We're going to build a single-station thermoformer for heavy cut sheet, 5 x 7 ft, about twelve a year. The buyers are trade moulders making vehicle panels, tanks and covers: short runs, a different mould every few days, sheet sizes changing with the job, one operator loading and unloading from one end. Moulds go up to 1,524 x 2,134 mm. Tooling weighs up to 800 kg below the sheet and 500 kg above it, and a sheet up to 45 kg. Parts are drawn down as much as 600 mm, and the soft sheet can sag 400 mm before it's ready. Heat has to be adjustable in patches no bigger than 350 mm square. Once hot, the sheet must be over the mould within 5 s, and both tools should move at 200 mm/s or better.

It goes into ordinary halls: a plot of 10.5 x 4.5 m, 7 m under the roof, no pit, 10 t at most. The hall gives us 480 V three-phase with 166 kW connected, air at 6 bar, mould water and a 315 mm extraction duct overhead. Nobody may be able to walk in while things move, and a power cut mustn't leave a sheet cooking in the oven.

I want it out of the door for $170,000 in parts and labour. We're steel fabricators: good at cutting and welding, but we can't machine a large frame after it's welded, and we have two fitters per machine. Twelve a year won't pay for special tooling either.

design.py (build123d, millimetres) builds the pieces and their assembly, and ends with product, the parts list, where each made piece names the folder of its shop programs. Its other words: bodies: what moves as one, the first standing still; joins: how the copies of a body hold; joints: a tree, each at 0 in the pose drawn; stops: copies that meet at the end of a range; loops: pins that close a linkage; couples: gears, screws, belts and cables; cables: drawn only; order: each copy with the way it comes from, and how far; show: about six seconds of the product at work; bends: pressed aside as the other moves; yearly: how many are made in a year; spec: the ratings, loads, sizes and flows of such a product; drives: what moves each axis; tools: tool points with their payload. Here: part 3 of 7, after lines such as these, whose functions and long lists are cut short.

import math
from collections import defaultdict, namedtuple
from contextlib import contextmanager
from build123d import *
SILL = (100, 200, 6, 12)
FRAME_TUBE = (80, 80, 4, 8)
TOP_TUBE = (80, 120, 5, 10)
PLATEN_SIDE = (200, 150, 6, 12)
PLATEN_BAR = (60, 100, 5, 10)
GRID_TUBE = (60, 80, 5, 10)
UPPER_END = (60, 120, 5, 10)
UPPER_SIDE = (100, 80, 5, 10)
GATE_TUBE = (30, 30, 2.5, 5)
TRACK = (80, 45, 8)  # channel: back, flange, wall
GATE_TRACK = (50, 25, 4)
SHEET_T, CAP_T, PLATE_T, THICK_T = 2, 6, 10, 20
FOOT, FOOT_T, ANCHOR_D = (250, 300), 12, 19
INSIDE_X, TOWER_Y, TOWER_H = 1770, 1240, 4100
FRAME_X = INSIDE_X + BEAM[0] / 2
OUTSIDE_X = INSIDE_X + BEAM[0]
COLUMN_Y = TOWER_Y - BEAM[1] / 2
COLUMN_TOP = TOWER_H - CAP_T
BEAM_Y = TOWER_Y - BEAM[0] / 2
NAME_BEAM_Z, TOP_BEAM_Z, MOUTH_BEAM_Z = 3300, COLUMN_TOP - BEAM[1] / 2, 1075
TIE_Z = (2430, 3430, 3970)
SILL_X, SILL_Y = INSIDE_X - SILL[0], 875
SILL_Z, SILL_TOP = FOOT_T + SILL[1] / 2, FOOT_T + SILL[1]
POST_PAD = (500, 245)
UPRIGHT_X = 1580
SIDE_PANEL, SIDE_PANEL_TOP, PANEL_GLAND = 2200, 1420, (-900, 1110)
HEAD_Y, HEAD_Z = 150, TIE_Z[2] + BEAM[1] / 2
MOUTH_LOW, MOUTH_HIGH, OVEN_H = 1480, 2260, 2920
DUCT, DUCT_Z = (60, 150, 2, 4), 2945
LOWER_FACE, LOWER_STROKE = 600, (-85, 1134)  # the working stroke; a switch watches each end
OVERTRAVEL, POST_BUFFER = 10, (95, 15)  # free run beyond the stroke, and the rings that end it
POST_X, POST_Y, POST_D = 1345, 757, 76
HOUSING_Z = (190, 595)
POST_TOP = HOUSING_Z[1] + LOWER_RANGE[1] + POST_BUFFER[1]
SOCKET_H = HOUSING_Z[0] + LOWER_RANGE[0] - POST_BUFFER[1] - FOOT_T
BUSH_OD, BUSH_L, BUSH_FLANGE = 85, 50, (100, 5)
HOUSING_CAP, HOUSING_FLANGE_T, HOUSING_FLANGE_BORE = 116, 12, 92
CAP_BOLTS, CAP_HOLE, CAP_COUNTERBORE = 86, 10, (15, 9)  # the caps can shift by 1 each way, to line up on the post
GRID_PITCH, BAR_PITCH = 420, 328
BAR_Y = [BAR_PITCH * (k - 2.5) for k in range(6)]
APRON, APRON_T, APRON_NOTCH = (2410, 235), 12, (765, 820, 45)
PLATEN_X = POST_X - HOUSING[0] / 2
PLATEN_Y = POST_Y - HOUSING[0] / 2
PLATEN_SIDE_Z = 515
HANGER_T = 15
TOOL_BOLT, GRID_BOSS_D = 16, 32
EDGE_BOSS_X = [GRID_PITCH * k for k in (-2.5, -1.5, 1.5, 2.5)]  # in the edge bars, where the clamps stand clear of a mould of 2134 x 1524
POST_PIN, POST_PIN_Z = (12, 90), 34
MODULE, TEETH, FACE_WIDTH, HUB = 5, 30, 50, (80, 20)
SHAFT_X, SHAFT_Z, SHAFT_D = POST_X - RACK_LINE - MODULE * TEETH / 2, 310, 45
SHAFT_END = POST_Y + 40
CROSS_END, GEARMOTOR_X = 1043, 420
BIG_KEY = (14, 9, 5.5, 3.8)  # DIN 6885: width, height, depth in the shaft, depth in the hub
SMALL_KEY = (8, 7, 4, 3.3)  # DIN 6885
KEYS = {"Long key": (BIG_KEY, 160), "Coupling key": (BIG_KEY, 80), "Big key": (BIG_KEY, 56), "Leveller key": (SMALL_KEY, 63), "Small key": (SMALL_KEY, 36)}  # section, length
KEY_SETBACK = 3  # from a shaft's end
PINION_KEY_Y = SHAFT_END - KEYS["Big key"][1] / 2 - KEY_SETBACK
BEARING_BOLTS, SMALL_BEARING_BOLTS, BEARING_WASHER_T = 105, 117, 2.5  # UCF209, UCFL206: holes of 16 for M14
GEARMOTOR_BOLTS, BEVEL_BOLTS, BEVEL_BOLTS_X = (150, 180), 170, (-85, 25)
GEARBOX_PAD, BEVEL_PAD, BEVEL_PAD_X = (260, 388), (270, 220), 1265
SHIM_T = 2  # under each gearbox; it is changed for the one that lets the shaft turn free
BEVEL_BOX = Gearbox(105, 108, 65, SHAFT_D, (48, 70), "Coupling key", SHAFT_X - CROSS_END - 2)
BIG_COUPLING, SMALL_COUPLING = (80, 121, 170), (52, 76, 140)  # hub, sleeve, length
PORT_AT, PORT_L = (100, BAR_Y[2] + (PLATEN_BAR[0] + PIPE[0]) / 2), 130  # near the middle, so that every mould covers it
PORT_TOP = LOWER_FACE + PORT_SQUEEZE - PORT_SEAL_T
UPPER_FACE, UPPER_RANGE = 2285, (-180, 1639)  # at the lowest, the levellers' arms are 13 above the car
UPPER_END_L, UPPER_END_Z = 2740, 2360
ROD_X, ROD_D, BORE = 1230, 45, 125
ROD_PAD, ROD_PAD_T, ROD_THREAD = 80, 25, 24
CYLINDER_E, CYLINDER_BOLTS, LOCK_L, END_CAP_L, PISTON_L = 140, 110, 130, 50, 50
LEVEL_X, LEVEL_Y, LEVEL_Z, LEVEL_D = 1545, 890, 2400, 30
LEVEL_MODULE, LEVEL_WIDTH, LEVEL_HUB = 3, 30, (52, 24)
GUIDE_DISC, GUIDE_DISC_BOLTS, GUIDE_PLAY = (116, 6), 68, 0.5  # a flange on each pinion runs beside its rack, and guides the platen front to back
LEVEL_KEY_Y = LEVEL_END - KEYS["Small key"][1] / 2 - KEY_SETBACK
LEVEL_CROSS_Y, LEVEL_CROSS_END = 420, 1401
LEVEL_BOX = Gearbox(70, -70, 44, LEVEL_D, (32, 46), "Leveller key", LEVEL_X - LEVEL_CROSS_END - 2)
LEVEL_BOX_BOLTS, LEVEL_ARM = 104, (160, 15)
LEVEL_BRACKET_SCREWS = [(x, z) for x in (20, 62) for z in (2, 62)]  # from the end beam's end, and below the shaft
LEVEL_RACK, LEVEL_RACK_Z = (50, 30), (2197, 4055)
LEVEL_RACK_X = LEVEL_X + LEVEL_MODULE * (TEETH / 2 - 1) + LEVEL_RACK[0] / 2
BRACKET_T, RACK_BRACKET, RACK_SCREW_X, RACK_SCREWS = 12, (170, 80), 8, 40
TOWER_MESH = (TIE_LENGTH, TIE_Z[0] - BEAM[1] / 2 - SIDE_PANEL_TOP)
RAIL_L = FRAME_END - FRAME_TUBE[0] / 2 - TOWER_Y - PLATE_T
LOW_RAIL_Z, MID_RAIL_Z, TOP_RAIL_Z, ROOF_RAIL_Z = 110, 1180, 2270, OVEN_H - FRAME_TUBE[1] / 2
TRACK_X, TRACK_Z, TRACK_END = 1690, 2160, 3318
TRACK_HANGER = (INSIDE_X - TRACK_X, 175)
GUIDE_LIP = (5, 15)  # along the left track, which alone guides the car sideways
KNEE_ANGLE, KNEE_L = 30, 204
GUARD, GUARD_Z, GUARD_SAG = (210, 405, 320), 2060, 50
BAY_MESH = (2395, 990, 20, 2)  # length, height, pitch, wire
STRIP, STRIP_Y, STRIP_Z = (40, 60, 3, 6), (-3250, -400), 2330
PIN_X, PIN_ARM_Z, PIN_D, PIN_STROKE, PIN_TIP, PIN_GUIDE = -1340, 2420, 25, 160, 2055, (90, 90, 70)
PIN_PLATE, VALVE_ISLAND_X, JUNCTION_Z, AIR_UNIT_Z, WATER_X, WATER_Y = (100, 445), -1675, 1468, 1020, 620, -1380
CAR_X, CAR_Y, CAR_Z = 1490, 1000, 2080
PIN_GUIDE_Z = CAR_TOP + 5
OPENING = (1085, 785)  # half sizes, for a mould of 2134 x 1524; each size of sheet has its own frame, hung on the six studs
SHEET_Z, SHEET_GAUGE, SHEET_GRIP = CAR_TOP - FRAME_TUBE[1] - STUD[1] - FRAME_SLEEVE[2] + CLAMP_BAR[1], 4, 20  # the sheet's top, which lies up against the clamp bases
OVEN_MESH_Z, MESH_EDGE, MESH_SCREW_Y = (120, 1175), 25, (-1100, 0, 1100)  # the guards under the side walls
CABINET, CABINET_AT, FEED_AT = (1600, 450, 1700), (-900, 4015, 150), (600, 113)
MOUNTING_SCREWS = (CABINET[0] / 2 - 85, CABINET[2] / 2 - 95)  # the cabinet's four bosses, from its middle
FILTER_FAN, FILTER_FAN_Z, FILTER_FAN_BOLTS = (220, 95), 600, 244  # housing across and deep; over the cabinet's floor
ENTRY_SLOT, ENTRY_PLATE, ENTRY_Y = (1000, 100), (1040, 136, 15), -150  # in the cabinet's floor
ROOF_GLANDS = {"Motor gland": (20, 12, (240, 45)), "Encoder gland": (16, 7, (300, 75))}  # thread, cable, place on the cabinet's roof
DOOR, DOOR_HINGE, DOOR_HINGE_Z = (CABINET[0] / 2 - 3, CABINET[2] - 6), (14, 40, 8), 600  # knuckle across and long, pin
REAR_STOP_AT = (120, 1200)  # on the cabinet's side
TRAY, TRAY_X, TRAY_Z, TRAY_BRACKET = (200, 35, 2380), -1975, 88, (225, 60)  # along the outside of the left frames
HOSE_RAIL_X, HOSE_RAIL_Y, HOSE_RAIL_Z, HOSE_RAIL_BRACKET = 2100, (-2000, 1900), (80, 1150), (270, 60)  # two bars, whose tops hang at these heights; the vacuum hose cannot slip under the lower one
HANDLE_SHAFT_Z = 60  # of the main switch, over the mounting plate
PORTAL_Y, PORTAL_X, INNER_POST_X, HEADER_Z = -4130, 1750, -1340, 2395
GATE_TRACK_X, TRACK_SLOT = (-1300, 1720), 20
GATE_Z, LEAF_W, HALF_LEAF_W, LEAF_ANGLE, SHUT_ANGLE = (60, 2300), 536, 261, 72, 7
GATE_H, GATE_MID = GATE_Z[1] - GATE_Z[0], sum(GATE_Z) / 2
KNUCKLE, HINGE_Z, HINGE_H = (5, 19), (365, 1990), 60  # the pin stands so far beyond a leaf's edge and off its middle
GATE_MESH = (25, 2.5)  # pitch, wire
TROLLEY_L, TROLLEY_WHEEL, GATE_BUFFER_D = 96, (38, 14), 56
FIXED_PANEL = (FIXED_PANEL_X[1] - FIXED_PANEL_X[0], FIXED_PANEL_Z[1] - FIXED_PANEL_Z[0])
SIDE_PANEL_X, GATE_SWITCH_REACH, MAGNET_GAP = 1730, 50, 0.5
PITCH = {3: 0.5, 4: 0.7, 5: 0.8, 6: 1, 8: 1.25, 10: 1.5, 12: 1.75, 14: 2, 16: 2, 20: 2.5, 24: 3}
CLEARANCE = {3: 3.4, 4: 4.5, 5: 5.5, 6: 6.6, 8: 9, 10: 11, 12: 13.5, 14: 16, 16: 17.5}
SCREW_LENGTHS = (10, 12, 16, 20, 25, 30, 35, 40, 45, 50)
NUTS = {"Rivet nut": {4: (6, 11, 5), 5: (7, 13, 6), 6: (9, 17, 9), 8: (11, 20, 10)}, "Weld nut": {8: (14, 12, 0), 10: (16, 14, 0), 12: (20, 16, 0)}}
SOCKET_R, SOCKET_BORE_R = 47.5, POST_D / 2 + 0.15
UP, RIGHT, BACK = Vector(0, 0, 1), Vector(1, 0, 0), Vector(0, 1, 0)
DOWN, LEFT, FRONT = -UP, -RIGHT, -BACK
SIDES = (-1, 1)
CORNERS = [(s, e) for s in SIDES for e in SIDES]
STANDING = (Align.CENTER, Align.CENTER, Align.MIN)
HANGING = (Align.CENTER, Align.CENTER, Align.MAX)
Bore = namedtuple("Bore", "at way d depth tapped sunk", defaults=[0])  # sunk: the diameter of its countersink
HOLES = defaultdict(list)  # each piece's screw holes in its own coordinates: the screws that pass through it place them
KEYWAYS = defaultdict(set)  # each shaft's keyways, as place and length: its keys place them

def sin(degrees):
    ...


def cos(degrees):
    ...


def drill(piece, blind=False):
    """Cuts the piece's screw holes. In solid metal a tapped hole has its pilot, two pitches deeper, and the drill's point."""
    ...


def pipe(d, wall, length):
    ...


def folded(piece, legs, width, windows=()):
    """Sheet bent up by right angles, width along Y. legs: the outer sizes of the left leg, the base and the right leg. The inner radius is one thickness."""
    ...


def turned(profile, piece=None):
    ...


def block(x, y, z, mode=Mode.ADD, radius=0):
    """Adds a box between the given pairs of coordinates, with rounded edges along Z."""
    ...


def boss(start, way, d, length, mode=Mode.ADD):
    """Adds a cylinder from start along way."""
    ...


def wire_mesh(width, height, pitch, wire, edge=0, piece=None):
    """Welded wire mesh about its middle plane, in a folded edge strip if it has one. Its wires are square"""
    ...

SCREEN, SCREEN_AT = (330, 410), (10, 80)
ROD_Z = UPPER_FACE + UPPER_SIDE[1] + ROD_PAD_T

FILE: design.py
def make_tool_clamp():
    """Reaches toward +X."""
    with BuildPart() as part:
        with BuildSketch(Plane.XZ):
            Polygon((-55, 0), (35, 0), (35, 20), (85, 20), (85, 34), (20, 55), (-20, 55), (-55, 30), align=None)
        extrude(amount=25, both=True)
        Hole(8.75)
    return part.part


def make_tool_clamp_screw():
    with BuildPart() as part:
        Cylinder(TOOL_BOLT / 2, 80, align=HANGING)
        boss((0, 0, 0), UP, 28, 22)
        boss((0, 0, 0), UP, 18, 80)
        boss((-45, 0, 70), RIGHT, 12, 130)
    return part.part


def make_limit_switch():
    """Stands on Z = 0; its head looks toward +X."""
    with BuildPart() as part:
        block((-20, 20), (-55, 55), (0, 5), radius=4)
        block((-20, 20), (-32, 32), (5, 45), radius=4)
        block((-15, 15), (-15, 15), (45, 65), radius=3)
        drill("Limit switch")
    return part.part


def make_travel_switch():
    """On its bracket at Z = 0; it looks along +Z."""
    with BuildPart() as part:
        block((-5, 25), (-70, 0), (0, 5), radius=4)
        block((-100, 25), (-20, 0), (0, 5))
        block((-100, -15), (-20, 20), (0, 40), radius=4)
        drill("Travel switch")
    return part.part


def button_box(piece, long, buttons):
    """On its back at Z = 0, with a mushroom stop button in the middle and shrouded buttons at the given heights."""
    with BuildPart() as part:
        block((-12, 12), (-long / 2 - 22, long / 2 + 22), (0, 3))
        block((-35, 35), (-long / 2, long / 2), (0, 55), radius=6)
        boss((0, 0, 55), UP, 22, 18)
        boss((0, 0, 73), UP, 40, 12)
        for y in buttons:
            boss((0, y, 55), UP, 56, 28)
            boss((0, y, 67), UP, 50, 16, Mode.SUBTRACT)
        drill(piece)
    return part.part


def make_stop_box():
    return button_box("Stop box", 70, ())


def make_two_hand_station():
    return button_box("Two hand station", 420, (-170, 170))


def make_laser_scanner():
    """On its back at Z = 0; its window sweeps the XZ plane."""
    with BuildPart() as part:
        block((-12, 12), (-75, 50), (0, 3))
        block((-40, 40), (-50, 0), (0, 85), radius=4)
        with Locations(Plane((0, 0, 45), z_dir=BACK)):
            Cone(30, 38, 28, align=STANDING)
        drill("Laser scanner")
    return part.part


def make_switch_wand():
    reach = INSIDE_X - STRIP[0] / 2 - CAR_X - FRAME_TUBE[0] / 2 - CAP_T / 2
    with BuildPart() as part:
        with BuildLine(Plane.XZ) as path:
            FilletPolyline((15, 55), (reach, 55), (reach, -122), radius=12)
        with BuildSketch(Plane((15, 0, 55), z_dir=RIGHT)):
            Circle(1.5)
        sweep(path=path.line)
    return part.part


def make_junction_box():
    """On its back at Z = 0, with the vacuum gauge in its lid."""
    with BuildPart() as part:
        block((-100, 100), (-112, 112), (0, 120), radius=10)
        block((-97, 97), (-109, 109), (3, 117), Mode.SUBTRACT, 7)
        block((-85, -35), (-140, 140), (0, 3))
        boss((0, 0, 120), UP, 64, 5)
        drill("Junction box")
    return part.part


def make_gate_switch():
    """Its magnet looks toward -X."""
    with BuildPart() as part:
        block((-20, 20), (-35, 35), (0, 5), radius=3)
        block((-GATE_SWITCH_REACH, 20), (-18, 18), (5, 60), radius=3)
        drill("Gate switch")
    return part.part


def make_gate_switch_key():
    """Its sprung armature looks toward +X, and lies flat to the magnet when the gate is shut."""
    with BuildPart() as part:
        block((-12, 12), (-35, 35), (0, 5), radius=3)
        block((-12, 12), (-16, 16), (5, 55), radius=3)
        with Locations(Rot(0, SHUT_ANGLE, 0)), Locations((0, 0, 32)):
            Box(ARMATURE_REACH, 28, 34, align=(Align.MIN, Align.CENTER, Align.CENTER))
        drill("Gate switch key")
    return part.part


def hinge_wing(side):
    """About the pin. The wing on -X carries the pin and the outer knuckles."""
    x, reach, third = sorted((side, side * KNUCKLE[0])), KNUCKLE[1] + GATE_TUBE[0] / 2, HINGE_H / 6
    with BuildPart() as part:
        block(x, (-reach, -4.7), (-HINGE_H / 2, HINGE_H / 2))
        for z in ((-HINGE_H / 2, -third - 0.03), (third + 0.03, HINGE_H / 2)) if side < 0 else ((-third, third),):
            block(x, (-5, 0), z)
            boss((0, 0, z[0]), UP, 9, z[1] - z[0])
        boss((0, 0, -HINGE_H / 2), UP, 5 if side < 0 else 5.06, HINGE_H, Mode.ADD if side < 0 else Mode.SUBTRACT)
        with Locations([Plane((side, -KNUCKLE[1], z), z_dir=(-side, 0, 0)) for z in (-18, 18)]):
            Cone(2.5, 5.6, 3.1, align=HANGING, mode=Mode.SUBTRACT)
            Cylinder(2.75, 5, align=HANGING, mode=Mode.SUBTRACT)
    return part.part


def make_hinge_pin_wing():
    return hinge_wing(-1)


def make_hinge_eye_wing():
    return hinge_wing(1)


TROLLEY_Z = HEADER_Z - GATE_TRACK[0] + GATE_TRACK[2] + TROLLEY_WHEEL[0] / 2 - GATE_Z[1] - PLATE_T  # the axles, over the hanger's shoulder


def hanger_head(gap=0, mode=Mode.ADD):
    boss((0, 0, 10), UP, 12 + 2 * gap, TROLLEY_Z - 10, mode)
    boss((0, 0, TROLLEY_Z - 6 - gap), UP, 16 + 2 * gap, 8 + 2 * gap, mode)


def make_gate_trolley():
    """Four ball-bearing wheels on level axles, two on each lip of the track. It runs along X; Z = 0 is its hanger's shoulder."""
    (d, wide), half = TROLLEY_WHEEL, TRACK_SLOT / 2 - 1
    inside = TRACK_SLOT / 2 + GATE_TRACK[1] - GATE_TRACK[2] - 1
    with BuildPart() as part:
        block((-TROLLEY_L / 2, TROLLEY_L / 2), (-half, half), (TROLLEY_Z - 14, TROLLEY_Z + 12))
        for s, e in CORNERS:
            boss((s * (TROLLEY_L - d) / 2, 0, TROLLEY_Z), e * BACK, 12, inside)
            boss((s * (TROLLEY_L - d) / 2, e * inside, TROLLEY_Z), -e * BACK, d, wide)
        hanger_head(0.05, Mode.SUBTRACT)
    return part.part


def make_gate_hanger():
    """The trolley's swivelling pendant; Z = 0 is its stud's shoulder."""
    with BuildPart() as part:
        Cylinder(5, PLATE_T, align=HANGING)
        with BuildSketch():
            RegularPolygon(8.5, 6, major_radius=False)
        extrude(amount=10)
        hanger_head()
    return part.part


def make_leaf_mesh():
    return wire_mesh(LEAF_W - 2 * GATE_TUBE[0], (GATE_H - 3 * GATE_TUBE[0]) / 2, *GATE_MESH)


def make_half_leaf_mesh():
    return wire_mesh(HALF_LEAF_W - 2 * GATE_TUBE[0], (GATE_H - 3 * GATE_TUBE[0]) / 2, *GATE_MESH)


def make_panel_mesh():
    return wire_mesh(FIXED_PANEL[0] - 2 * GATE_TUBE[0], FIXED_PANEL[1] - 2 * GATE_TUBE[0], *GATE_MESH)


def make_bay_mesh():
    return wire_mesh(*BAY_MESH, MESH_EDGE)


def make_tower_mesh():
    return wire_mesh(*TOWER_MESH, 40, 3, MESH_EDGE)


def make_oven_side_mesh():
    return wire_mesh(RAIL_L, OVEN_MESH_Z[1] - OVEN_MESH_Z[0], 40, 3, MESH_EDGE, "Oven side mesh")


def make_oven_rear_mesh():
    return wire_mesh(2 * INSIDE_X, MID_RAIL_Z - LOW_RAIL_Z - FRAME_TUBE[1], 40, 3, MESH_EDGE)


def make_guard_mesh():
    return wire_mesh(GUARD[1] - 40, GUARD[2] - 40, 14, 1.6)


def make_touch_screen():
    with BuildPart() as part:
        block((-SCREEN[0] / 2, SCREEN[0] / 2), (-SCREEN[1] / 2, SCREEN[1] / 2), (0, 8), radius=8)
        block((30 - SCREEN[0] / 2, SCREEN[0] / 2 - 30), (35 - SCREEN[1] / 2, SCREEN[1] / 2 - 35), (6, 8), Mode.SUBTRACT)
        block((14 - SCREEN[0] / 2, SCREEN[0] / 2 - 14), (14 - SCREEN[1] / 2, SCREEN[1] / 2 - 14), (-55, 0), radius=4)
        drill("Touch screen")
    return part.part


def make_stop_button():
    return turned([(0, -45), (11.25, -45), (11.25, 0), (15, 0), (15, 14), (9, 14), (9, 20), (20, 20), (20, 28), (14, 33), (0, 33)])


def make_start_button():
    return turned([(0, -45), (11.25, -45), (11.25, 0), (15, 0), (15, 10), (11, 10), (11, 13), (0, 13)])


def make_cabinet():
    """Stands on Z = 0, open toward +Y."""
    wide, deep, high = CABINET
    with BuildPart() as part:
        Box(*CABINET, align=STANDING)
        block((2 - wide / 2, wide / 2 - 2), (2 - deep / 2, deep / 2 - 14), (2, high - 2), Mode.SUBTRACT)
        block((40 - wide / 2, wide / 2 - 40), (0, deep), (40, high - 40), Mode.SUBTRACT)
        for s, e in CORNERS:
            boss((s * MOUNTING_SCREWS[0], -deep / 2, high / 2 + e * MOUNTING_SCREWS[1]), BACK, 24, 30)
            boss((wide / 2, s * FILTER_FAN_BOLTS / 2, FILTER_FAN_Z + e * FILTER_FAN_BOLTS / 2), LEFT, 12, 9)  # weld nuts for the fan
            x, y, z = s * (wide / 2 + DOOR_HINGE[0] / 2 + 0.5), deep / 2 + 1, high / 2 + e * DOOR_HINGE_Z - DOOR_HINGE[1] / 2  # the pins of the doors' lift-off hinges
            block(sorted((s * wide / 2, x)), (y - 14, y - 1.5), (z - 30, z))
            boss((x, y, z), DOWN, DOOR_HINGE[0], 30)
            boss((x, y, z), UP, DOOR_HINGE[2], DOOR_HINGE[1] - 4)
        block((-ENTRY_SLOT[0] / 2, ENTRY_SLOT[0] / 2), (ENTRY_Y - ENTRY_SLOT[1] / 2, ENTRY_Y + ENTRY_SLOT[1] / 2), (0, 2), Mode.SUBTRACT)  # closed by the entry plate
        for thread, _, where in ROOF_GLANDS.values():
            boss((*where, high), DOWN, thread, 2, Mode.SUBTRACT)
        boss((wide / 2, *REAR_STOP_AT), LEFT, 22.5, 2, Mode.SUBTRACT)
        boss((*FEED_AT, high), DOWN, 63, 2, Mode.SUBTRACT)
        boss(SWITCH_HANDLE.position - Vector(CABINET_AT), LEFT, 16, 2, Mode.SUBTRACT)
        cut_out = FILTER_FAN[0] / 2 + 1.5
        block((wide / 2 - 2, wide / 2), (-cut_out, cut_out), (FILTER_FAN_Z - cut_out, FILTER_FAN_Z + cut_out), Mode.SUBTRACT)
        drill("Cabinet")
    return part.part


def make_cabinet_door():
    """About its middle, outer face toward +Z, hinges toward +X, with two louvred filters. Two screws lock it, so that it opens only with a tool."""
    (wide, high), (knuckle, long, pin) = DOOR, DOOR_HINGE
    axis = CABINET[0] / 4 + knuckle / 2 + 0.5
    with BuildPart() as part:
        block((-wide / 2, wide / 2), (-high / 2, high / 2), (0, 2), radius=6)
        for e in SIDES:
            block((-140, 140), (e * 560 - 140, e * 560 + 140), (2, 16), radius=6)
            with Locations((0, e * 560, 0)), GridLocations(0, 24, 1, 10):
                Box(240, 8, 40, mode=Mode.SUBTRACT)
            y = e * DOOR_HINGE_Z - long / 2
            block((wide / 2 - 30, axis), (y, y + long), (0, 6))
            boss((axis, y, 1), BACK, knuckle, long)
            boss((axis, y, 1), BACK, pin + 0.2, long, Mode.SUBTRACT)
        drill("Cabinet door")
    return part.part


def make_cable_entry_plate():
    """On the cabinet's floor. Each cable has a split rubber insert, which seals and grips it; drawn as one solid"""
    with BuildPart() as part:
        Box(*ENTRY_PLATE, align=STANDING)
        for x, d in ENTRIES:
            boss((x - CABINET_AT[0], TERMINAL_Y - CABINET_AT[1] - ENTRY_Y, 0), UP, d, ENTRY_PLATE[2], Mode.SUBTRACT)
        drill("Cable entry plate")
    return part.part


def make_cable_tray():
    wide, high, long = TRAY
    return folded("Cable tray", (high, wide, high), long)


def make_cabinet_fan():
    """Its flange lies on Z = 0, louvres outward; it blows over the inverters and out through the doors' filters."""
    half, deep, flange = FILTER_FAN[0] / 2, FILTER_FAN[1], FILTER_FAN_BOLTS / 2 + 10
    with BuildPart() as part:
        block((-flange, flange), (-flange, flange), (0, 4), radius=6)
        block((-half, half), (-half, half), (-40, 16), radius=6)
        boss((0, 0, 0), DOWN, 180, deep)
        boss((0, 0, 0), DOWN, 168, deep, Mode.SUBTRACT)
        with GridLocations(0, 20, 1, 8):
            Box(190, 12, 32, mode=Mode.SUBTRACT)
        boss((0, 0, -deep), UP, 70, 50)
        block((-87, 87), (-5, 5), (-deep, 6 - deep))
        drill("Cabinet fan")
    return part.part


# Switchgear on the mounting plate: width, height, depth
GEAR = {"Main switch": (140, 220, 130), "Fuse block": (200, 200, 110), "Heater contactor": (150, 200, 170), "Relay rack": (330, 300, 170), "Platen inverter": (150, 300, 200),
        "Car inverter": (90, 220, 180), "Braking resistor": (80, 300, 70), "PLC": (380, 130, 130), "Safety relay": (90, 110, 120), "Power supply": (90, 130, 130),
        "Motor starter": (135, 130, 110), "Backup battery": (200, 300, 200), "Terminal row": (900, 60, 55)}


def switchgear(piece, fins=0):
    """On its back at Z = 0, with a lug and a terminal step at top and bottom."""
    wide, high, deep = GEAR[piece]
    with BuildPart() as part:
        block((-12, 12), (-high / 2 - 20, high / 2 + 20), (0, 3))
        block((-wide / 2, wide / 2), (-high / 2, high / 2), (0, deep * 0.7))
        block((-wide / 2, wide / 2), (-high * 0.34, high * 0.34), (0, deep))
        if fins:
            with Locations((0, 0, deep)), GridLocations(wide / fins, 0, fins, 1):
                Box(wide / fins / 3, high, 30, mode=Mode.SUBTRACT)
        drill(piece)
    return part.part


def make_main_switch():
    with BuildPart() as part:
        add(switchgear("Main switch"))
        block((-GEAR["Main switch"][0] / 2, 0), (-5.1, 5.1), (HANDLE_SHAFT_Z - 5.1, HANDLE_SHAFT_Z + 5.1), Mode.SUBTRACT)  # takes the handle's shaft
    return part.part

def make_switch_handle():
    """On the cabinet's wall at Z = 0, with its square shaft toward -Z."""
    with BuildPart() as part:
        block((-38, 38), (-52, 52), (0, 4), radius=6)
        boss((0, 0, 4), UP, 66, 20)
        block((-11, 11), (-34, 34), (24, 48), radius=6)
        boss((-11, 22, 36), RIGHT, 9, 22, Mode.SUBTRACT)  # for a padlock
        block((-5, 5), (-5, 5), (-170, 0))
        drill("Switch handle")
    return part.part


def make_fuse_block():
    return switchgear("Fuse block", 3)


def make_heater_contactor():
    return switchgear("Heater contactor")


def make_relay_rack():
    return switchgear("Relay rack", 12)


def make_platen_inverter():
    return switchgear("Platen inverter")


def make_car_inverter():
    return switchgear("Car inverter")


def make_braking_resistor():
    return switchgear("Braking resistor", 5)


def make_plc():
    return switchgear("PLC", 9)


def make_safety_relay():
    return switchgear("Safety relay")


def make_power_supply():
    return switchgear("Power supply")


def make_motor_starter():
    return switchgear("Motor starter", 3)


def make_backup_battery():
    return switchgear("Backup battery")


def make_terminal_row():
    return switchgear("Terminal row", 30)


def make_earth_lug():
    with BuildPart() as part:
        with BuildSketch():
            with Locations((0, 10)):
                SlotOverall(40, 18, rotation=90)
            Circle(4.2, mode=Mode.SUBTRACT)
        extrude(amount=2.5)
        boss((0, 16, 7), BACK, 13, 20)
    return part.part


def make_lock_washer():
    with BuildPart() as part:
        with BuildSketch():
            Circle(7.5)
            Circle(4.2, mode=Mode.SUBTRACT)
            with PolarLocations(7.5, 8):
                Rectangle(3.4, 2.2, mode=Mode.SUBTRACT)
        extrude(amount=0.8)
    return part.part


def cable_gland(thread, bore, height):
    """Through a wall under Z = 0."""
    neck, inside = thread / 2, bore / 2
    return turned([(inside, -14), (neck, -14), (neck, 0), (neck + 6, 0), (neck + 6, 8), (neck + 3, 8), (neck + 3, height - 7), (neck - 3, height), (inside, height)])


def make_supply_gland():
    return cable_gland(63, 45, 44)


def make_panel_gland():
    return cable_gland(32, 20, 30)


def make_console_gland():
    return cable_gland(25, 14, 26)


def make_motor_gland():
    return cable_gland(*ROOF_GLANDS["Motor gland"][:2], 24)


def make_encoder_gland():
    return cable_gland(*ROOF_GLANDS["Encoder gland"][:2], 22)


def make_board_spacer():
    return pipe(7, 1.9, 10)


def make_plastic_sheet():
    with BuildPart() as part:
        Box(2 * (OPENING[0] + SHEET_GRIP), 2 * (OPENING[1] + SHEET_GRIP), SHEET_GAUGE, align=HANGING)
    return part.part


# ================================================================ where the copies stand, in the order of assembly
PLACES, PLACE_OF, BODIES, JOINS, ORDER = defaultdict(list), {}, defaultdict(list), [], []
BODY_OF, BENCH_OF = {}, {}
benches, riding = [ORDER], ["frame"]


def at(x, y, z, axis=UP, across=None):
    """A place whose Z lies along axis and whose X lies along across; with a level axis, Y is up."""
    return Location(Plane((x, y, z), x_dir=across or (RIGHT if abs(axis.Z) > 0.99 else UP.cross(axis)), z_dir=axis))


def flat(x, y, z, u=RIGHT, v=BACK):
    """A place whose X and Y lie along u and v."""
    return at(x, y, z, u.cross(v), u)


def spot(place, x, y, z):
    return (place * Pos(x, y, z)).position


def heading(place, way):
    return spot(place, *way) - place.position


def listed(vector):
    return [round(v, 4) + 0.0 for v in vector]


def copy(piece, place, on=None):
    PLACES[piece].append(place)
    name = f"{piece}-{len(PLACES[piece])}"
    PLACE_OF[name], BODY_OF[name], BENCH_OF[name] = place, on or riding[-1], benches[-1]
    BODIES[BODY_OF[name]].append(name)
    return name


def step(names, way, travel):
    """way: where it comes from, or a list of moves from its place outward."""
    how = {"path": [listed(move) for move in way]} if isinstance(way, list) else {"from": listed(way), "travel": travel}
    benches[-1].append({"put": names, **(how if benches[-1] else {})})


def join(kind, name, others):
    JOINS.extend([name, other, kind] for other in ([others] if isinstance(others, str) else others))


def put(piece, place, way=UP, travel=250, **joins):
    name = copy(piece, place)
    step([name], way, travel)
    for kind, others in joins.items():
        join(kind, name, others)
    return name


def put_unit(way, travel, *parts):
    """The parts of one bought unit, each as piece, place, body."""
    names = [copy(*part) for part in parts]
    step(names, way, travel)
    return names


@contextmanager
def body(name):
    riding.append(name)
    yield
    riding.pop()


@contextmanager
def group(name, way, travel=250):
    """What is built aside, and then goes in as one."""
    benches.append([])
    yield
    ORDER.append({"group": name, "steps": benches.pop()})
    step(["@" + name], way, travel)


def hole(name, point, way, d, depth, tapped, sunk=0):
    local = PLACE_OF[name].inverse()
    new = Bore(Vector(listed(spot(local, *point))), Vector(listed(heading(local, way))), d, depth, tapped, sunk)
    holes = HOLES[name.rpartition("-")[0]]
    if not any((old.at - new.at).length < 0.01 and old.d == d for old in holes):
        holes.append(new)


def screws(d, length, heads, way, through, into, grip, kind="Cap screw", path=None):
    """Screws whose heads bear at the given points and look along way: clear through grip, then tapped, if into names a piece. path: their way in, where it isn't straight.
    Those on shafts, gearboxes, cylinders, the car, its tensioners and the pump go in with threadlocker."""
    names = [copy(f"{kind} M{d}x{length}", at(*head, way)) for head in heads]
    step(names, path or way, length + 10)
    for head in map(Vector, heads):
        for name in [through] if isinstance(through, str) else through:
            hole(name, head, -way, CLEARANCE[d], grip, False, round(2.24 * d + 0.1, 1) * (kind == "Countersunk screw"))
        if into:
            hole(into, head - way * grip, -way, d, length - grip + 2 * PITCH[d], True)


def wall_screws(d, heads, way, through, into, grip, nut=None, **more):
    """Screws into a wall that is too thin to tap: it gets flush rivet nuts, or from M10 weld nuts, as soon as it is in place."""
    nut = nut or ("Weld nut" if d > 8 else "Rivet nut")
    outside, length, start = NUTS[nut][d]
    seats = [Vector(head) - way * grip for head in heads]
    names = [copy(f"{nut} M{d}", at(*seat, way), BODY_OF[into]) for seat in seats]
    bench = BENCH_OF[into]
    bench.insert(next(k for k, done in enumerate(bench) if into in done.get("put", ())) + 1, {"put": names, "from": listed(way), "travel": length + 2})
    for name, seat in zip(names, seats):
        hole(into, seat, -way, outside, 8, False)
        join("weld" if nut == "Weld nut" else "crimp", name, into)
    screws(d, min(size for size in SCREW_LENGTHS if size >= grip + start + d), heads, way, through, None, grip, **more)


def bearing_screws(length, seats, way, bearing, into, flange, path=None):
    """M14 screws on washers, through a flange bearing's holes."""
    step([copy("Bearing washer", at(*seat, way)) for seat in seats], path or way, 20)
    screws(14, length, [seat + way * BEARING_WASHER_T for seat in seats], way, bearing, into, flange + BEARING_WASHER_T, path=path)


def washer_screws(d, length, seats, way, washer, thick, into, grip):
    """Screws on washers that cover slots or wide holes."""
    step([copy(washer, at(*seat, way)) for seat in seats], way, 20)
    screws(d, length, [seat + way * thick for seat in seats], way, [], into, grip + thick)


def keyed(shaft, d, piece, z):
    key, length = KEYS[piece]
    KEYWAYS[shaft.rpartition("-")[0]].add((z, length))
    return put(piece, PLACE_OF[shaft] * Pos(d / 2 - key[2], 0, z), heading(PLACE_OF[shaft], RIGHT), 30)


def set_screw(d, length, wheel, z, bore, key, hub):
    """Bears on the key."""
    place, tip = PLACE_OF[wheel], bore / 2 - key[2] + key[1]
    way = heading(place, RIGHT)
    put(f"Set screw M{d}x{length}", at(*spot(place, tip + length, 0, z), way), way, 25)
    hole(wheel, spot(place, hub / 2, 0, z), -way, d, hub / 2 - tip + 2, True)


HOLES["Grid spacer"].append(Bore(BACK * GRID_TUBE[1] / 2, FRONT, GRID_BOSS_D, GRID_TUBE[1], False))
HOLES["Grid boss"].append(Bore(UP * GRID_TUBE[1] / 2, DOWN, TOOL_BOLT, 2 * TOOL_BOLT, True))  # the tool face's M16 grid
HOLES["Edge boss"].append(Bore(UP * PLATEN_BAR[1] / 2, DOWN, TOOL_BOLT, 2 * TOOL_BOLT, True))
HOLES["Platen edge bar"] += [Bore(Vector(0, PLATEN_BAR[1] / 2, x), FRONT, GRID_BOSS_D, PLATEN_BAR[1], False) for x in EDGE_BOSS_X]


def couple_to_box(s, name, box, centre, cross, cross_body, shaft_body, coupling_piece, coupling_length, screw):
    """A keyed gear coupling on that end of the cross shaft, and the bevel box of that hand. screw: the set screws' thread and length, and the hub that they stand in."""
    piece, (key, length) = name if s < 0 else f"Right {name.lower()}", KEYS[box.key]
    place, joint_x, key_at = flat(*centre, -s * RIGHT, UP), centre[0] - s * (box.end + 1), 1 + KEY_SETBACK + length / 2
    with body(cross_body):
        keyed(cross, box.shaft, box.key, joint_x - s * key_at - PLACE_OF[cross].position.X)
        coupling = put(coupling_piece, at(joint_x, *centre[1:], RIGHT), s * RIGHT, coupling_length)
    with group(piece, s * RIGHT, coupling_length):
        parts = put_unit(UP, 0, (piece, place), (f"{piece} input", at(*centre, -s * RIGHT, BACK), cross_body), (f"{piece} output", place, shaft_body))
        with body(cross_body):
            keyed(parts[1], box.shaft, box.key, box.end + 1 - key_at)
    with body(cross_body):
        for a in SIDES:
            set_screw(*screw[:2], coupling, a * 0.38 * coupling_length, box.shaft, key, screw[2])
    return parts

# ---------------------------------------------------------------- tower: one MIG weldment
base, column, tie, post_pad, upright, pad_of = {}, {}, {}, {}, {}, {}
for s in SIDES:
    base[s] = put("Base side", at(s * (INSIDE_X - SILL[0] / 2), 0, SILL_Z, BACK), s * RIGHT)
    if s < 0:
        sills = {e: put("Sill", at(0, e * SILL_Y, SILL_Z, RIGHT), RIGHT, weld=base[s]) for e in SIDES}
join("weld", base[1], sills.values())
for s, e in CORNERS:
    put("Base cap", at(s * (INSIDE_X - SILL[0] / 2), e * (TOWER_Y - CAP_T / 2), SILL_Z, BACK), e * BACK, weld=base[s])
    foot = put("Tower foot", flat(s * (SILL_X + FOOT[0] / 2), e * COLUMN_Y, FOOT_T / 2, s * RIGHT), s * RIGHT, 300, weld=base[s])
    column[s, e] = put("Front column" if e < 0 else "Rear column", at(s * FRAME_X, e * COLUMN_Y, (COLUMN_TOP + FOOT_T) / 2), s * RIGHT, weld=[foot, base[s]])
    put("Column cap", at(s * FRAME_X, e * COLUMN_Y, COLUMN_TOP + CAP_T / 2), weld=column[s, e])
    post_pad[s, e] = put("Post pad", flat(s * (INSIDE_X - POST_PAD[0] / 2), e * (SILL_Y + (SILL[0] - POST_PAD[1]) / 2), FOOT_T / 2, s * RIGHT, e * BACK), -e * BACK, 260, weld=[sills[e], base[s]])
    upright[s, e] = put("Upright" if s > 0 else "Junction upright" if e < 0 else "Switch upright", at(s * UPRIGHT_X, e * POST_Y, (POST_TOP - THICK_T + FOOT_T) / 2), weld=post_pad[s, e])
across = lambda piece, e, z: put(piece, at(0, e * BEAM_Y, z, RIGHT), e * BACK, weld=[column[s, e] for s in SIDES])
reel_beam = across("Reel beam", -1, NAME_BEAM_Z)
for e, z in ((1, NAME_BEAM_Z), (-1, TOP_BEAM_Z), (1, TOP_BEAM_Z)):
    across("Cross beam", e, z)
low_mouth = [across("Oven beam", 1, SILL_TOP + FRAME_TUBE[1] / 2), across("Cross beam", 1, MOUTH_BEAM_Z), across("Oven beam", 1, MOUTH_LOW - FRAME_TUBE[1] / 2)]
lintel, front_roof_beam = across("Lintel", 1, MOUTH_HIGH + FRAME_TUBE[1] / 2), across("Front roof beam", 1, ROOF_RAIL_Z)
for s in SIDES:
    along = lambda piece, x, z: put(piece, at(s * x, 0, z, BACK), s * RIGHT, weld=[column[s, e] for e in SIDES])
    for z in TIE_Z:
        tie[s, z] = along("Side tie", FRAME_X, z)
    rail = along("Panel rail", FRAME_X, SIDE_PANEL_TOP - FRAME_TUBE[1] / 2)
    put("Tower mesh", at(s * (FRAME_X + 22), 0, SIDE_PANEL_TOP + TOWER_MESH[1] / 2, RIGHT), s * RIGHT, weld=[rail, tie[s, TIE_Z[0]]])
    if s < 0:
        along("Cable duct", INSIDE_X + DUCT[0] / 2, DUCT_Z)
    put("Gland panel" if s < 0 else "Tower panel", at(s * (INSIDE_X - SHEET_T / 2), 0, (SIDE_PANEL_TOP + SILL_TOP) / 2, RIGHT), -s * RIGHT, 100, weld=[rail, column[s, -1], column[s, 1]])
put("Lower mouth panel", at(0, TOWER_Y + SHEET_T / 2, (MOUTH_LOW + SILL_TOP) / 2, BACK), BACK, weld=low_mouth)
upper_mouth = put("Upper mouth panel", at(0, TOWER_Y + SHEET_T / 2, (OVEN_H + MOUTH_HIGH) / 2, BACK), BACK, weld=[lintel, front_roof_beam])
head = {e: put("Head beam", at(0, e * HEAD_Y, HEAD_Z + TOP_TUBE[1] / 2, RIGHT), weld=[tie[s, TIE_Z[2]] for s in SIDES]) for e in SIDES}
track_hanger = lambda s, y, on: put("Track hanger", at(s * (INSIDE_X + TRACK_X) / 2, y, TRACK_Z - 35 + TRACK_HANGER[1] / 2, BACK), -s * RIGHT, weld=on)
track_place = lambda s, y: at(s * TRACK_X, y, TRACK_Z, BACK, -s * UP)
lip_place = lambda y: at(TRACK[1] + GUIDE_LIP[0] / 2 - TRACK_X, y, TRACK_Z + (GUIDE_LIP[1] - TRACK[0]) / 2, BACK)
tower_track = {}
tray_bracket = lambda y, on: put("Tray bracket", at(-OUTSIDE_X - TRAY_BRACKET[0] / 2, y, TRAY_Z - PLATE_T / 2), LEFT, 60, weld=on)
tray_brackets = [tray_bracket(e * TRAY[2] / 2, column[-1, e]) for e in SIDES]
hose_rail_bracket = lambda a, x, y, z, on: put("Hose rail bracket", flat(x + a * HOSE_RAIL_BRACKET[0] / 2, y, z + PLATE_T / 2, a * RIGHT, a * BACK), a * RIGHT, 60, weld=on)
hose_brackets = {z: {e * COLUMN_Y: hose_rail_bracket(1, OUTSIDE_X, e * COLUMN_Y, z, column[1, e]) for e in SIDES} for z in HOSE_RAIL_Z}
bay_brackets = {}
for s in SIDES:
    pad_of[s] = put("Cylinder pad", at(s * ROD_X, 0, HEAD_Z - THICK_T / 2), DOWN, weld=head.values())
    tower_track[s] = track = put("Tower track", track_place(s, 0), -s * RIGHT, weld=[track_hanger(s, e * COLUMN_Y, column[s, e]) for e in SIDES])
    if s < 0:
        put("Tower guide lip", lip_place(0), RIGHT, 50, weld=track)
    for e in SIDES:
        put("Head cap", at(s * (OUTSIDE_X - CAP_T / 2), e * HEAD_Y, HEAD_Z + TOP_TUBE[1] / 2, RIGHT), s * RIGHT, weld=head[e])
        lean = Vector(-s * sin(KNEE_ANGLE), 0, cos(KNEE_ANGLE))
        middle = Vector(s * (INSIDE_X - KNEE_L * sin(KNEE_ANGLE)), e * (COLUMN_Y + 40), TRACK_Z - TRACK[0] / 2) - lean * KNEE_L / 2
        put("Knee brace", at(*middle, lean, Vector(-s * cos(KNEE_ANGLE), 0, -sin(KNEE_ANGLE))), -s * RIGHT, weld=[column[s, e], track])
        for z in TIE_Z:
            put("Rack bracket", flat(s * (INSIDE_X - RACK_BRACKET[0] / 2), e * (LEVEL_Y - (LEVEL_RACK[1] + BRACKET_T) / 2), z, s * RIGHT, UP), -s * RIGHT, weld=tie[s, z])
PIN_FACE = PIN_X - PIN_GUIDE[0] / 2
arm = put("Pin arm", at((PIN_FACE - BRACKET_T - INSIDE_X) / 2, -COLUMN_Y, PIN_ARM_Z, RIGHT), RIGHT, weld=column[-1, -1])
pin_plate = put("Pin plate", at(PIN_FACE - BRACKET_T / 2, -COLUMN_Y, PIN_GUIDE_Z + PIN_PLATE[1] / 2, RIGHT), RIGHT, weld=arm)


def grid_spacers(bars, z, face, centred):
    """Staggered like bricks; centred: the parity of the bays that have a spacer on the middle line."""
    found = {}
    for bay in range(5):
        count = 5 if bay % 2 == centred else 6
        for k in range(count):
            x, y = GRID_PITCH * (k - (count - 1) / 2), BAR_Y[bay] + BAR_PITCH / 2
            found[x, y] = put("Grid spacer", flat(x, y, z, RIGHT, face), face, weld=bars[bay:bay + 2])
    bosses = [copy("Grid boss", at(x, y, z, face)) for x, y in found]
    step(bosses, face, 100)
    for name, spacer in zip(bosses, found.values()):
        join("weld", name, spacer)  # through both walls
    return found


# ---------------------------------------------------------------- lower platen
SIDE_SHAFT = {-1: "left pinion shaft", 1: "right pinion shaft"}
pinions, posts, sockets, bushes, bevel, post_buffers = {}, {}, {}, {}, {}, {}
with body("lower platen"), group("lower platen", [UP * 250, FRONT * 2600]):
    BAR_Z = LOWER_FACE - PLATEN_BAR[1] / 2
    side, hanger, bevel_pad, flanges = {}, {}, {}, []
    for s in SIDES:
        side[s] = put("Platen side", at(s * (PLATEN_X + PLATEN_SIDE[0] / 2), 0, PLATEN_SIDE_Z, BACK), s * RIGHT)
        if s < 0:
            bars = [put("Platen bar", at(0, y, BAR_Z, RIGHT), RIGHT, weld=side[s]) for y in BAR_Y[1:-1]]
    join("weld", side[1], bars)
    links = defaultdict(list)
    for s, e in CORNERS:
        hanger[s, e] = put("Shaft hanger", flat(s * SHAFT_X, e * (PLATEN_Y - HANGER_T / 2), SHAFT_Z, s * RIGHT, UP), e * BACK, weld=side[s])
        housing = put("Corner housing", at(s * POST_X, e * POST_Y, sum(HOUSING_Z) / 2, UP, -s * RIGHT), e * BACK, weld=hanger[s, e])
        for z, inward in zip(HOUSING_Z, (UP, DOWN)):
            place = at(s * POST_X, e * POST_Y, z + inward.Z * (BUSH_FLANGE[1] + THICK_T + HOUSING_FLANGE_T / 2))
            flanges.append((s, e, z, inward, put("Housing flange", place, -inward, weld=housing)))
        links[e].append(put("Corner link", at(s * (APRON[0] - PLATEN_BAR[0]) / 2, e * (PLATEN_Y + BAR_Y[-1] - PLATEN_BAR[0] / 2) / 2, BAR_Z, BACK), weld=hanger[s, e]))
    edge = {e: put("Platen edge bar", at(0, e * BAR_Y[-1], BAR_Z, RIGHT, e * BACK), e * BACK, weld=links[e]) for e in SIDES}
    motor_pad = put("Gearmotor pad", at(GEARMOTOR_X, 0, LOWER_FACE - PLATEN_BAR[1] - HANGER_T / 2), DOWN, weld=bars[1:3])
    lower_grid = grid_spacers([edge[-1], *bars, edge[1]], LOWER_FACE - GRID_TUBE[1] / 2, UP, 0)
    for e in SIDES:
        for x in EDGE_BOSS_X:
            put("Edge boss", at(x, e * BAR_Y[-1], BAR_Z), UP, 120, weld=edge[e])
    port = put("Vacuum port", at(*PORT_AT, PORT_TOP - PORT_L / 2), weld=bars[1])
    BEVEL_PAD_TOP = PLATEN_SIDE_Z - PLATEN_SIDE[1] / 2
    for s in SIDES:
        put("Apron", at(0, s * (BAR_Y[-1] + (PLATEN_BAR[0] + APRON_T) / 2), LOWER_FACE, BACK), s * BACK, weld=edge[s])
        bevel_pad[s] = put("Bevel pad", flat(s * BEVEL_PAD_X, 0, BEVEL_PAD_TOP - THICK_T / 2, s * RIGHT), DOWN, weld=side[s])
    for s, e, z, inward, flange in flanges:
        with group(f"bush carrier {len(bushes) + 1}", -inward, 70):
            cap = put("Housing cap", at(s * POST_X, e * POST_Y, z + inward.Z * (BUSH_FLANGE[1] + THICK_T / 2), -inward))
            bushes[s, e, z] = put("Post bush", at(s * POST_X, e * POST_Y, z, inward), -inward, 70, press=cap)
        heads = [spot(PLACE_OF[cap], a * CAP_BOLTS / 2, b * CAP_BOLTS / 2, THICK_T / 2 - CAP_COUNTERBORE[1]) for a, b in CORNERS]
        screws(8, 25, heads, -inward, [], flange, THICK_T - CAP_COUNTERBORE[1])
    with group("platen drive", DOWN, 350):
        motor = flat(GEARMOTOR_X, 0, SHAFT_Z, BACK, UP)
        platen_motor = put_unit(UP, 0, ("Platen gearmotor", motor), ("Platen gearmotor output", motor, "cross shaft"))
        with body("cross shaft"), group("cross shaft", RIGHT, 1650):
            cross = put("Cross shaft", at(0, 0, SHAFT_Z, RIGHT))
            keyed(cross, SHAFT_D, "Long key", GEARMOTOR_X)
        motor_shim = put("Gearmotor shim", at(GEARMOTOR_X, 0, LOWER_FACE - PLATEN_BAR[1] - HANGER_T - SHIM_T / 2), UP, 30)
        bearing, shims = {}, {}
        for s in SIDES:
            bevel[s] = couple_to_box(s, "Bevel box", BEVEL_BOX, (s * SHAFT_X, 0, SHAFT_Z), cross, "cross shaft", SIDE_SHAFT[s], "Big coupling", BIG_COUPLING[2], (8, 12, BIG_COUPLING[0]))
            shims[s] = put("Bevel shim", flat(s * SHAFT_X, 0, SHAFT_Z + BEVEL_BOX.foot + SHIM_T / 2, s * RIGHT), UP, 30)
            with body(SIDE_SHAFT[s]), group(SIDE_SHAFT[s], FRONT, 950):
                shaft = put("Side shaft", at(s * SHAFT_X, 0, SHAFT_Z, BACK, -s * RIGHT))
                keyed(shaft, SHAFT_D, "Long key", 0)
            side[s] = shaft
            for e in SIDES:
                seat = at(s * SHAFT_X, e * (PLATEN_Y - HANGER_T), SHAFT_Z, -e * BACK)
                bearing[s, e], ring = put_unit(e * BACK, 200, ("Square bearing", seat), ("Square bearing ring", seat, SIDE_SHAFT[s]))
                join("clamp", ring, shaft)  # by its concentric locking collar
    screws(12, 35, [(GEARMOTOR_X + s * GEARMOTOR_BOLTS[0] / 2, e * GEARMOTOR_BOLTS[1] / 2, LOWER_FACE - PLATEN_BAR[1]) for s, e in CORNERS], UP, [motor_pad, motor_shim], platen_motor[0], HANGER_T + SHIM_T)
    for s in SIDES:
        screws(12, 40, [(s * (SHAFT_X + x), e * BEVEL_BOLTS / 2, BEVEL_PAD_TOP) for x in BEVEL_BOLTS_X for e in SIDES], UP, [bevel_pad[s], shims[s]], bevel[s][0], THICK_T + SHIM_T)
    for s, e in CORNERS:
        bearing_screws(35, [spot(PLACE_OF[bearing[s, e]], a * BEARING_BOLTS / 2, b * BEARING_BOLTS / 2, 18) for a, b in CORNERS], -e * BACK, bearing[s, e], hanger[s, e], 18, path=[-e * BACK * 70, DOWN * 300])
        with body("frame"):
            posts[s, e] = put("Rack post", at(s * POST_X, e * POST_Y, (POST_TOP + FOOT_T) / 2, UP, -s * RIGHT), UP, 620)
            foot = at(s * POST_X, e * POST_Y, FOOT_T, UP, -s * RIGHT)
            post_buffers[s, e, -1] = put("Post buffer", foot * Pos(0, 0, SOCKET_H + POST_BUFFER[1] / 2), DOWN, 120, press=posts[s, e])
            sockets[s, e] = put("Post socket", foot, DOWN, 120)
            for name in (posts[s, e], sockets[s, e]):
                hole(name, spot(foot, 0, SOCKET_R + 1, POST_PIN_Z), heading(foot, FRONT), POST_PIN[0], 2 * SOCKET_R + 2, False)
            put("Post pin", foot * at(0, 0, POST_PIN_Z, BACK), e * BACK, 110, press=[posts[s, e], sockets[s, e]])  # holds the post down if the platen is driven onto its buffer
        with body(SIDE_SHAFT[s]):
            keyed(side[s], SHAFT_D, "Big key", e * PINION_KEY_Y)
            inner = POST_Y - FACE_WIDTH / 2
            pinions[s, e] = put("Platen pinion", at(s * SHAFT_X, e * inner, SHAFT_Z, e * BACK, -s * RIGHT), [e * BACK * (SHAFT_END - inner + 1.5), -s * RIGHT * 200, DOWN * 200])
            set_screw(8, 12, pinions[s, e], FACE_WIDTH + 8, SHAFT_D, BIG_KEY, HUB[0])
    WATER_AT = (WATER_X, -BAR_Y[-1] + PLATEN_BAR[0] / 2, BAR_Z)
    manifold = put("Water manifold", at(*WATER_AT, BACK))
    wall_screws(6, [spot(PLACE_OF[manifold], s * 45, 0, 30) for s in SIDES], BACK, manifold, edge[-1], 30)
for s, e in CORNERS:  # sockets and caps are welded where the posts stand in the platen, so that it runs free
    join("weld", sockets[s, e], post_pad[s, e])
    cap = put("Upright cap", at(s * UPRIGHT_X, e * POST_Y, POST_TOP - THICK_T / 2), weld=upright[s, e])
    post_buffers[s, e, 1] = put("Post buffer", at(s * POST_X, e * POST_Y, POST_TOP - POST_BUFFER[1] / 2), UP, 40, press=posts[s, e])
    post_plate = put("Post plate", flat(s * (POST_X + UPRIGHT_X) / 2, e * POST_Y, POST_TOP + THICK_T / 2, s * RIGHT))
    for x, into in ((POST_X, posts[s, e]), (UPRIGHT_X, cap)):
        screws(12, 40, [(s * x, e * POST_Y + a * 20, POST_TOP + THICK_T) for a in SIDES], UP, post_plate, into, THICK_T)
with body("lower platen"):
    put("Port seal", at(*PORT_AT, PORT_TOP), UP, 30, press=port)
    for s, e in CORNERS:
        x, y = s * 2.5 * GRID_PITCH, e * BAR_PITCH
        put("Tool clamp", at(x, y, LOWER_FACE, UP, -s * RIGHT))
        put("Tool clamp screw", at(x, y, LOWER_FACE + 55, UP, -s * RIGHT), UP, 90)

# ---------------------------------------------------------------- upper platen
LEVEL_SHAFT = {-1: "left leveller shaft", 1: "right leveller shaft"}
level_pinions, level_boxes, racks, cylinders, rod_pads = {}, {}, {}, {}, {}
with body("upper platen"), group("upper platen", [UP * 420, FRONT * 2600]):
    GRID_Z = UPPER_FACE + GRID_TUBE[1] / 2
    side, arms, brackets = {}, {}, {}
    for s in SIDES:
        side[s] = put("Upper side beam", at(s * ROD_X, 0, GRID_Z, BACK), s * RIGHT)
        if s < 0:
            bars = [put("Upper bar", at(0, y, GRID_Z, RIGHT), RIGHT, weld=side[s]) for y in BAR_Y[1:-1]]
    join("weld", side[1], bars)
    edge = {e: put("Upper end beam", at(0, e * BAR_Y[-1], UPPER_END_Z, e * RIGHT), e * BACK, weld=side.values()) for e in SIDES}
    grid_spacers([edge[-1], *bars, edge[1]], GRID_Z, DOWN, 1)
    ARM_Z = LEVEL_Z + LEVEL_BOX.foot - SHIM_T - LEVEL_ARM[1]
    for s in SIDES:
        rod_pads[s] = put("Rod pad", at(s * ROD_X, 0, ROD_Z - ROD_PAD_T / 2, UP, s * RIGHT), weld=side[s])
        hole(rod_pads[s], (s * ROD_X, 0, ROD_Z), DOWN, ROD_THREAD, ROD_PAD_T, True)
        arms[s] = put("Leveller arm", flat(s * (LEVEL_X + LEVEL_BOX.half + ROD_X + UPPER_SIDE[0] / 2) / 2, LEVEL_CROSS_Y, ARM_Z + LEVEL_ARM[1] / 2, s * RIGHT, s * BACK), s * RIGHT, weld=side[s])
    INNER_Y = BAR_Y[-1] - UPPER_END[0] / 2
    for s, e in CORNERS:
        brackets[s, e] = put("Front leveller bracket" if e < 0 else "Leveller bracket", flat(s * LEVEL_X, e * (INNER_Y - BRACKET_T / 2), LEVEL_Z, s * RIGHT, UP))
        wall_screws(12, [(s * (UPPER_END_L / 2 - x), e * (INNER_Y - BRACKET_T), LEVEL_Z - z) for x, z in LEVEL_BRACKET_SCREWS], -e * BACK, brackets[s, e], edge[e], BRACKET_T)
    shims = {s: put("Leveller shim", at(s * LEVEL_X, LEVEL_CROSS_Y, ARM_Z + LEVEL_ARM[1] + SHIM_T / 2), UP, 30) for s in SIDES}
    with group("leveller cross shaft", UP):
        with body("leveller cross shaft"):
            sleeve, halves = put("Sleeve coupling", at(0, LEVEL_CROSS_Y, LEVEL_Z, RIGHT)), {}
            for s in SIDES:
                with group(f"leveller cross shaft {s + 2}", s * RIGHT, SMALL_COUPLING[2]):
                    halves[s] = put("Leveller cross shaft", at(s * (LEVEL_CROSS_END + 1) / 2, LEVEL_CROSS_Y, LEVEL_Z, RIGHT))
                    keyed(halves[s], LEVEL_D, "Leveller key", s * (KEY_SETBACK + (KEYS["Leveller key"][1] - LEVEL_CROSS_END + 1) / 2))
                set_screw(6, 8, sleeve, s * SMALL_COUPLING[2] / 4, LEVEL_D, SMALL_KEY, SMALL_COUPLING[0])
        for s in SIDES:
            level_boxes[s] = couple_to_box(s, "Leveller box", LEVEL_BOX, (s * LEVEL_X, LEVEL_CROSS_Y, LEVEL_Z), halves[s], "leveller cross shaft", LEVEL_SHAFT[s], "Small coupling", SMALL_COUPLING[2],
                                           (6, 8, SMALL_COUPLING[0]))
    for s in SIDES:
        heads = [(s * LEVEL_X + a * LEVEL_BOX_BOLTS / 2, LEVEL_CROSS_Y + b * LEVEL_BOX_BOLTS / 2, ARM_Z) for a, b in CORNERS]
        screws(10, 30, heads, DOWN, arms[s], level_boxes[s][0], LEVEL_ARM[1] + SHIM_T, "Countersunk screw")  # flush, for the arm comes down close over the car
        for x, y, z in heads:
            hole(shims[s], (x, y, z + LEVEL_ARM[1]), UP, CLEARANCE[10], SHIM_T, False)
        with body(LEVEL_SHAFT[s]), group(LEVEL_SHAFT[s], BACK, 1750):
            shaft = put("Leveller shaft", at(s * LEVEL_X, 0, LEVEL_Z, BACK, -s * RIGHT))
            keyed(shaft, LEVEL_D, "Leveller key", LEVEL_CROSS_Y)
        for e in SIDES:
            seat = at(s * LEVEL_X, e * INNER_Y, LEVEL_Z, e * BACK)
            case, ring = put_unit(e * BACK, 160, ("Small bearing", seat), ("Small bearing ring", seat, LEVEL_SHAFT[s]))
            join("clamp", ring, shaft)
            bearing_screws(30, [spot(seat, 0, a * SMALL_BEARING_BOLTS / 2, 13) for a in SIDES], e * BACK, case, brackets[s, e], 13)
            with body(LEVEL_SHAFT[s]):
                keyed(shaft, LEVEL_D, "Small key", e * LEVEL_KEY_Y)
                level_pinions[s, e] = put("Leveller pinion", at(s * LEVEL_X, e * (LEVEL_Y - LEVEL_WIDTH / 2 + GUIDE_PLAY), LEVEL_Z, e * BACK, -s * RIGHT), e * BACK, 70)
                set_screw(6, 8, level_pinions[s, e], LEVEL_WIDTH + 14, LEVEL_D, SMALL_KEY, LEVEL_HUB[0])
HOLES["Leveller bracket"] += HOLES["Front leveller bracket"]
for s in SIDES:
    cylinders[s] = put_unit(UP, 1850, ("Platen cylinder", at(s * ROD_X, 0, HEAD_Z)), ("Platen cylinder rod", at(s * ROD_X, 0, ROD_Z), "upper platen"))
    screws(12, 40, [(s * ROD_X + a * CYLINDER_BOLTS / 2, b * CYLINDER_BOLTS / 2, HEAD_Z - THICK_T) for a, b in CORNERS], DOWN, pad_of[s], cylinders[s][0], THICK_T,
           path=[DOWN * 400, FRONT * 1500])
    with body("upper platen"):  # a set screw locks the rod's thread
        on_pad = lambda reach: Vector(s * (ROD_X - reach), 0, ROD_Z - ROD_PAD_T / 2)
        put("Set screw M8x20", at(*on_pad(ROD_THREAD / 2 + 20), -s * RIGHT), [-s * RIGHT * 50, UP * 200, FRONT * 1500])
        hole(rod_pads[s], on_pad(ROD_PAD / 2), s * RIGHT, 8, ROD_PAD / 2 - 5, True)
for s, e in CORNERS:
    racks[s, e] = put("Leveller rack", at(s * LEVEL_RACK_X, e * LEVEL_Y, sum(LEVEL_RACK_Z) / 2, UP, -s * RIGHT), e * BACK, 60)
    for z in TIE_Z:
        heads = [(s * (LEVEL_RACK_X + RACK_SCREW_X), e * (LEVEL_Y - LEVEL_RACK[1] / 2 - BRACKET_T), z + a * RACK_SCREWS / 2) for a in SIDES]
        screws(12, 35, heads, -e * BACK, [], racks[s, e], BRACKET_T)
    with body(LEVEL_SHAFT[s]):
        seat = PLACE_OF[level_pinions[s, e]] * Pos(0, 0, LEVEL_WIDTH)
        heads = [spot(seat, GUIDE_DISC_BOLTS / 2 * cos(turn), GUIDE_DISC_BOLTS / 2 * sin(turn), GUIDE_DISC[1]) for turn in (60, 180, 300)]
        screws(5, 16, heads, e * BACK, put("Guide disc", seat * Pos(0, 0, GUIDE_DISC[1] / 2), e * BACK, 40), level_pinions[s, e], GUIDE_DISC[1])
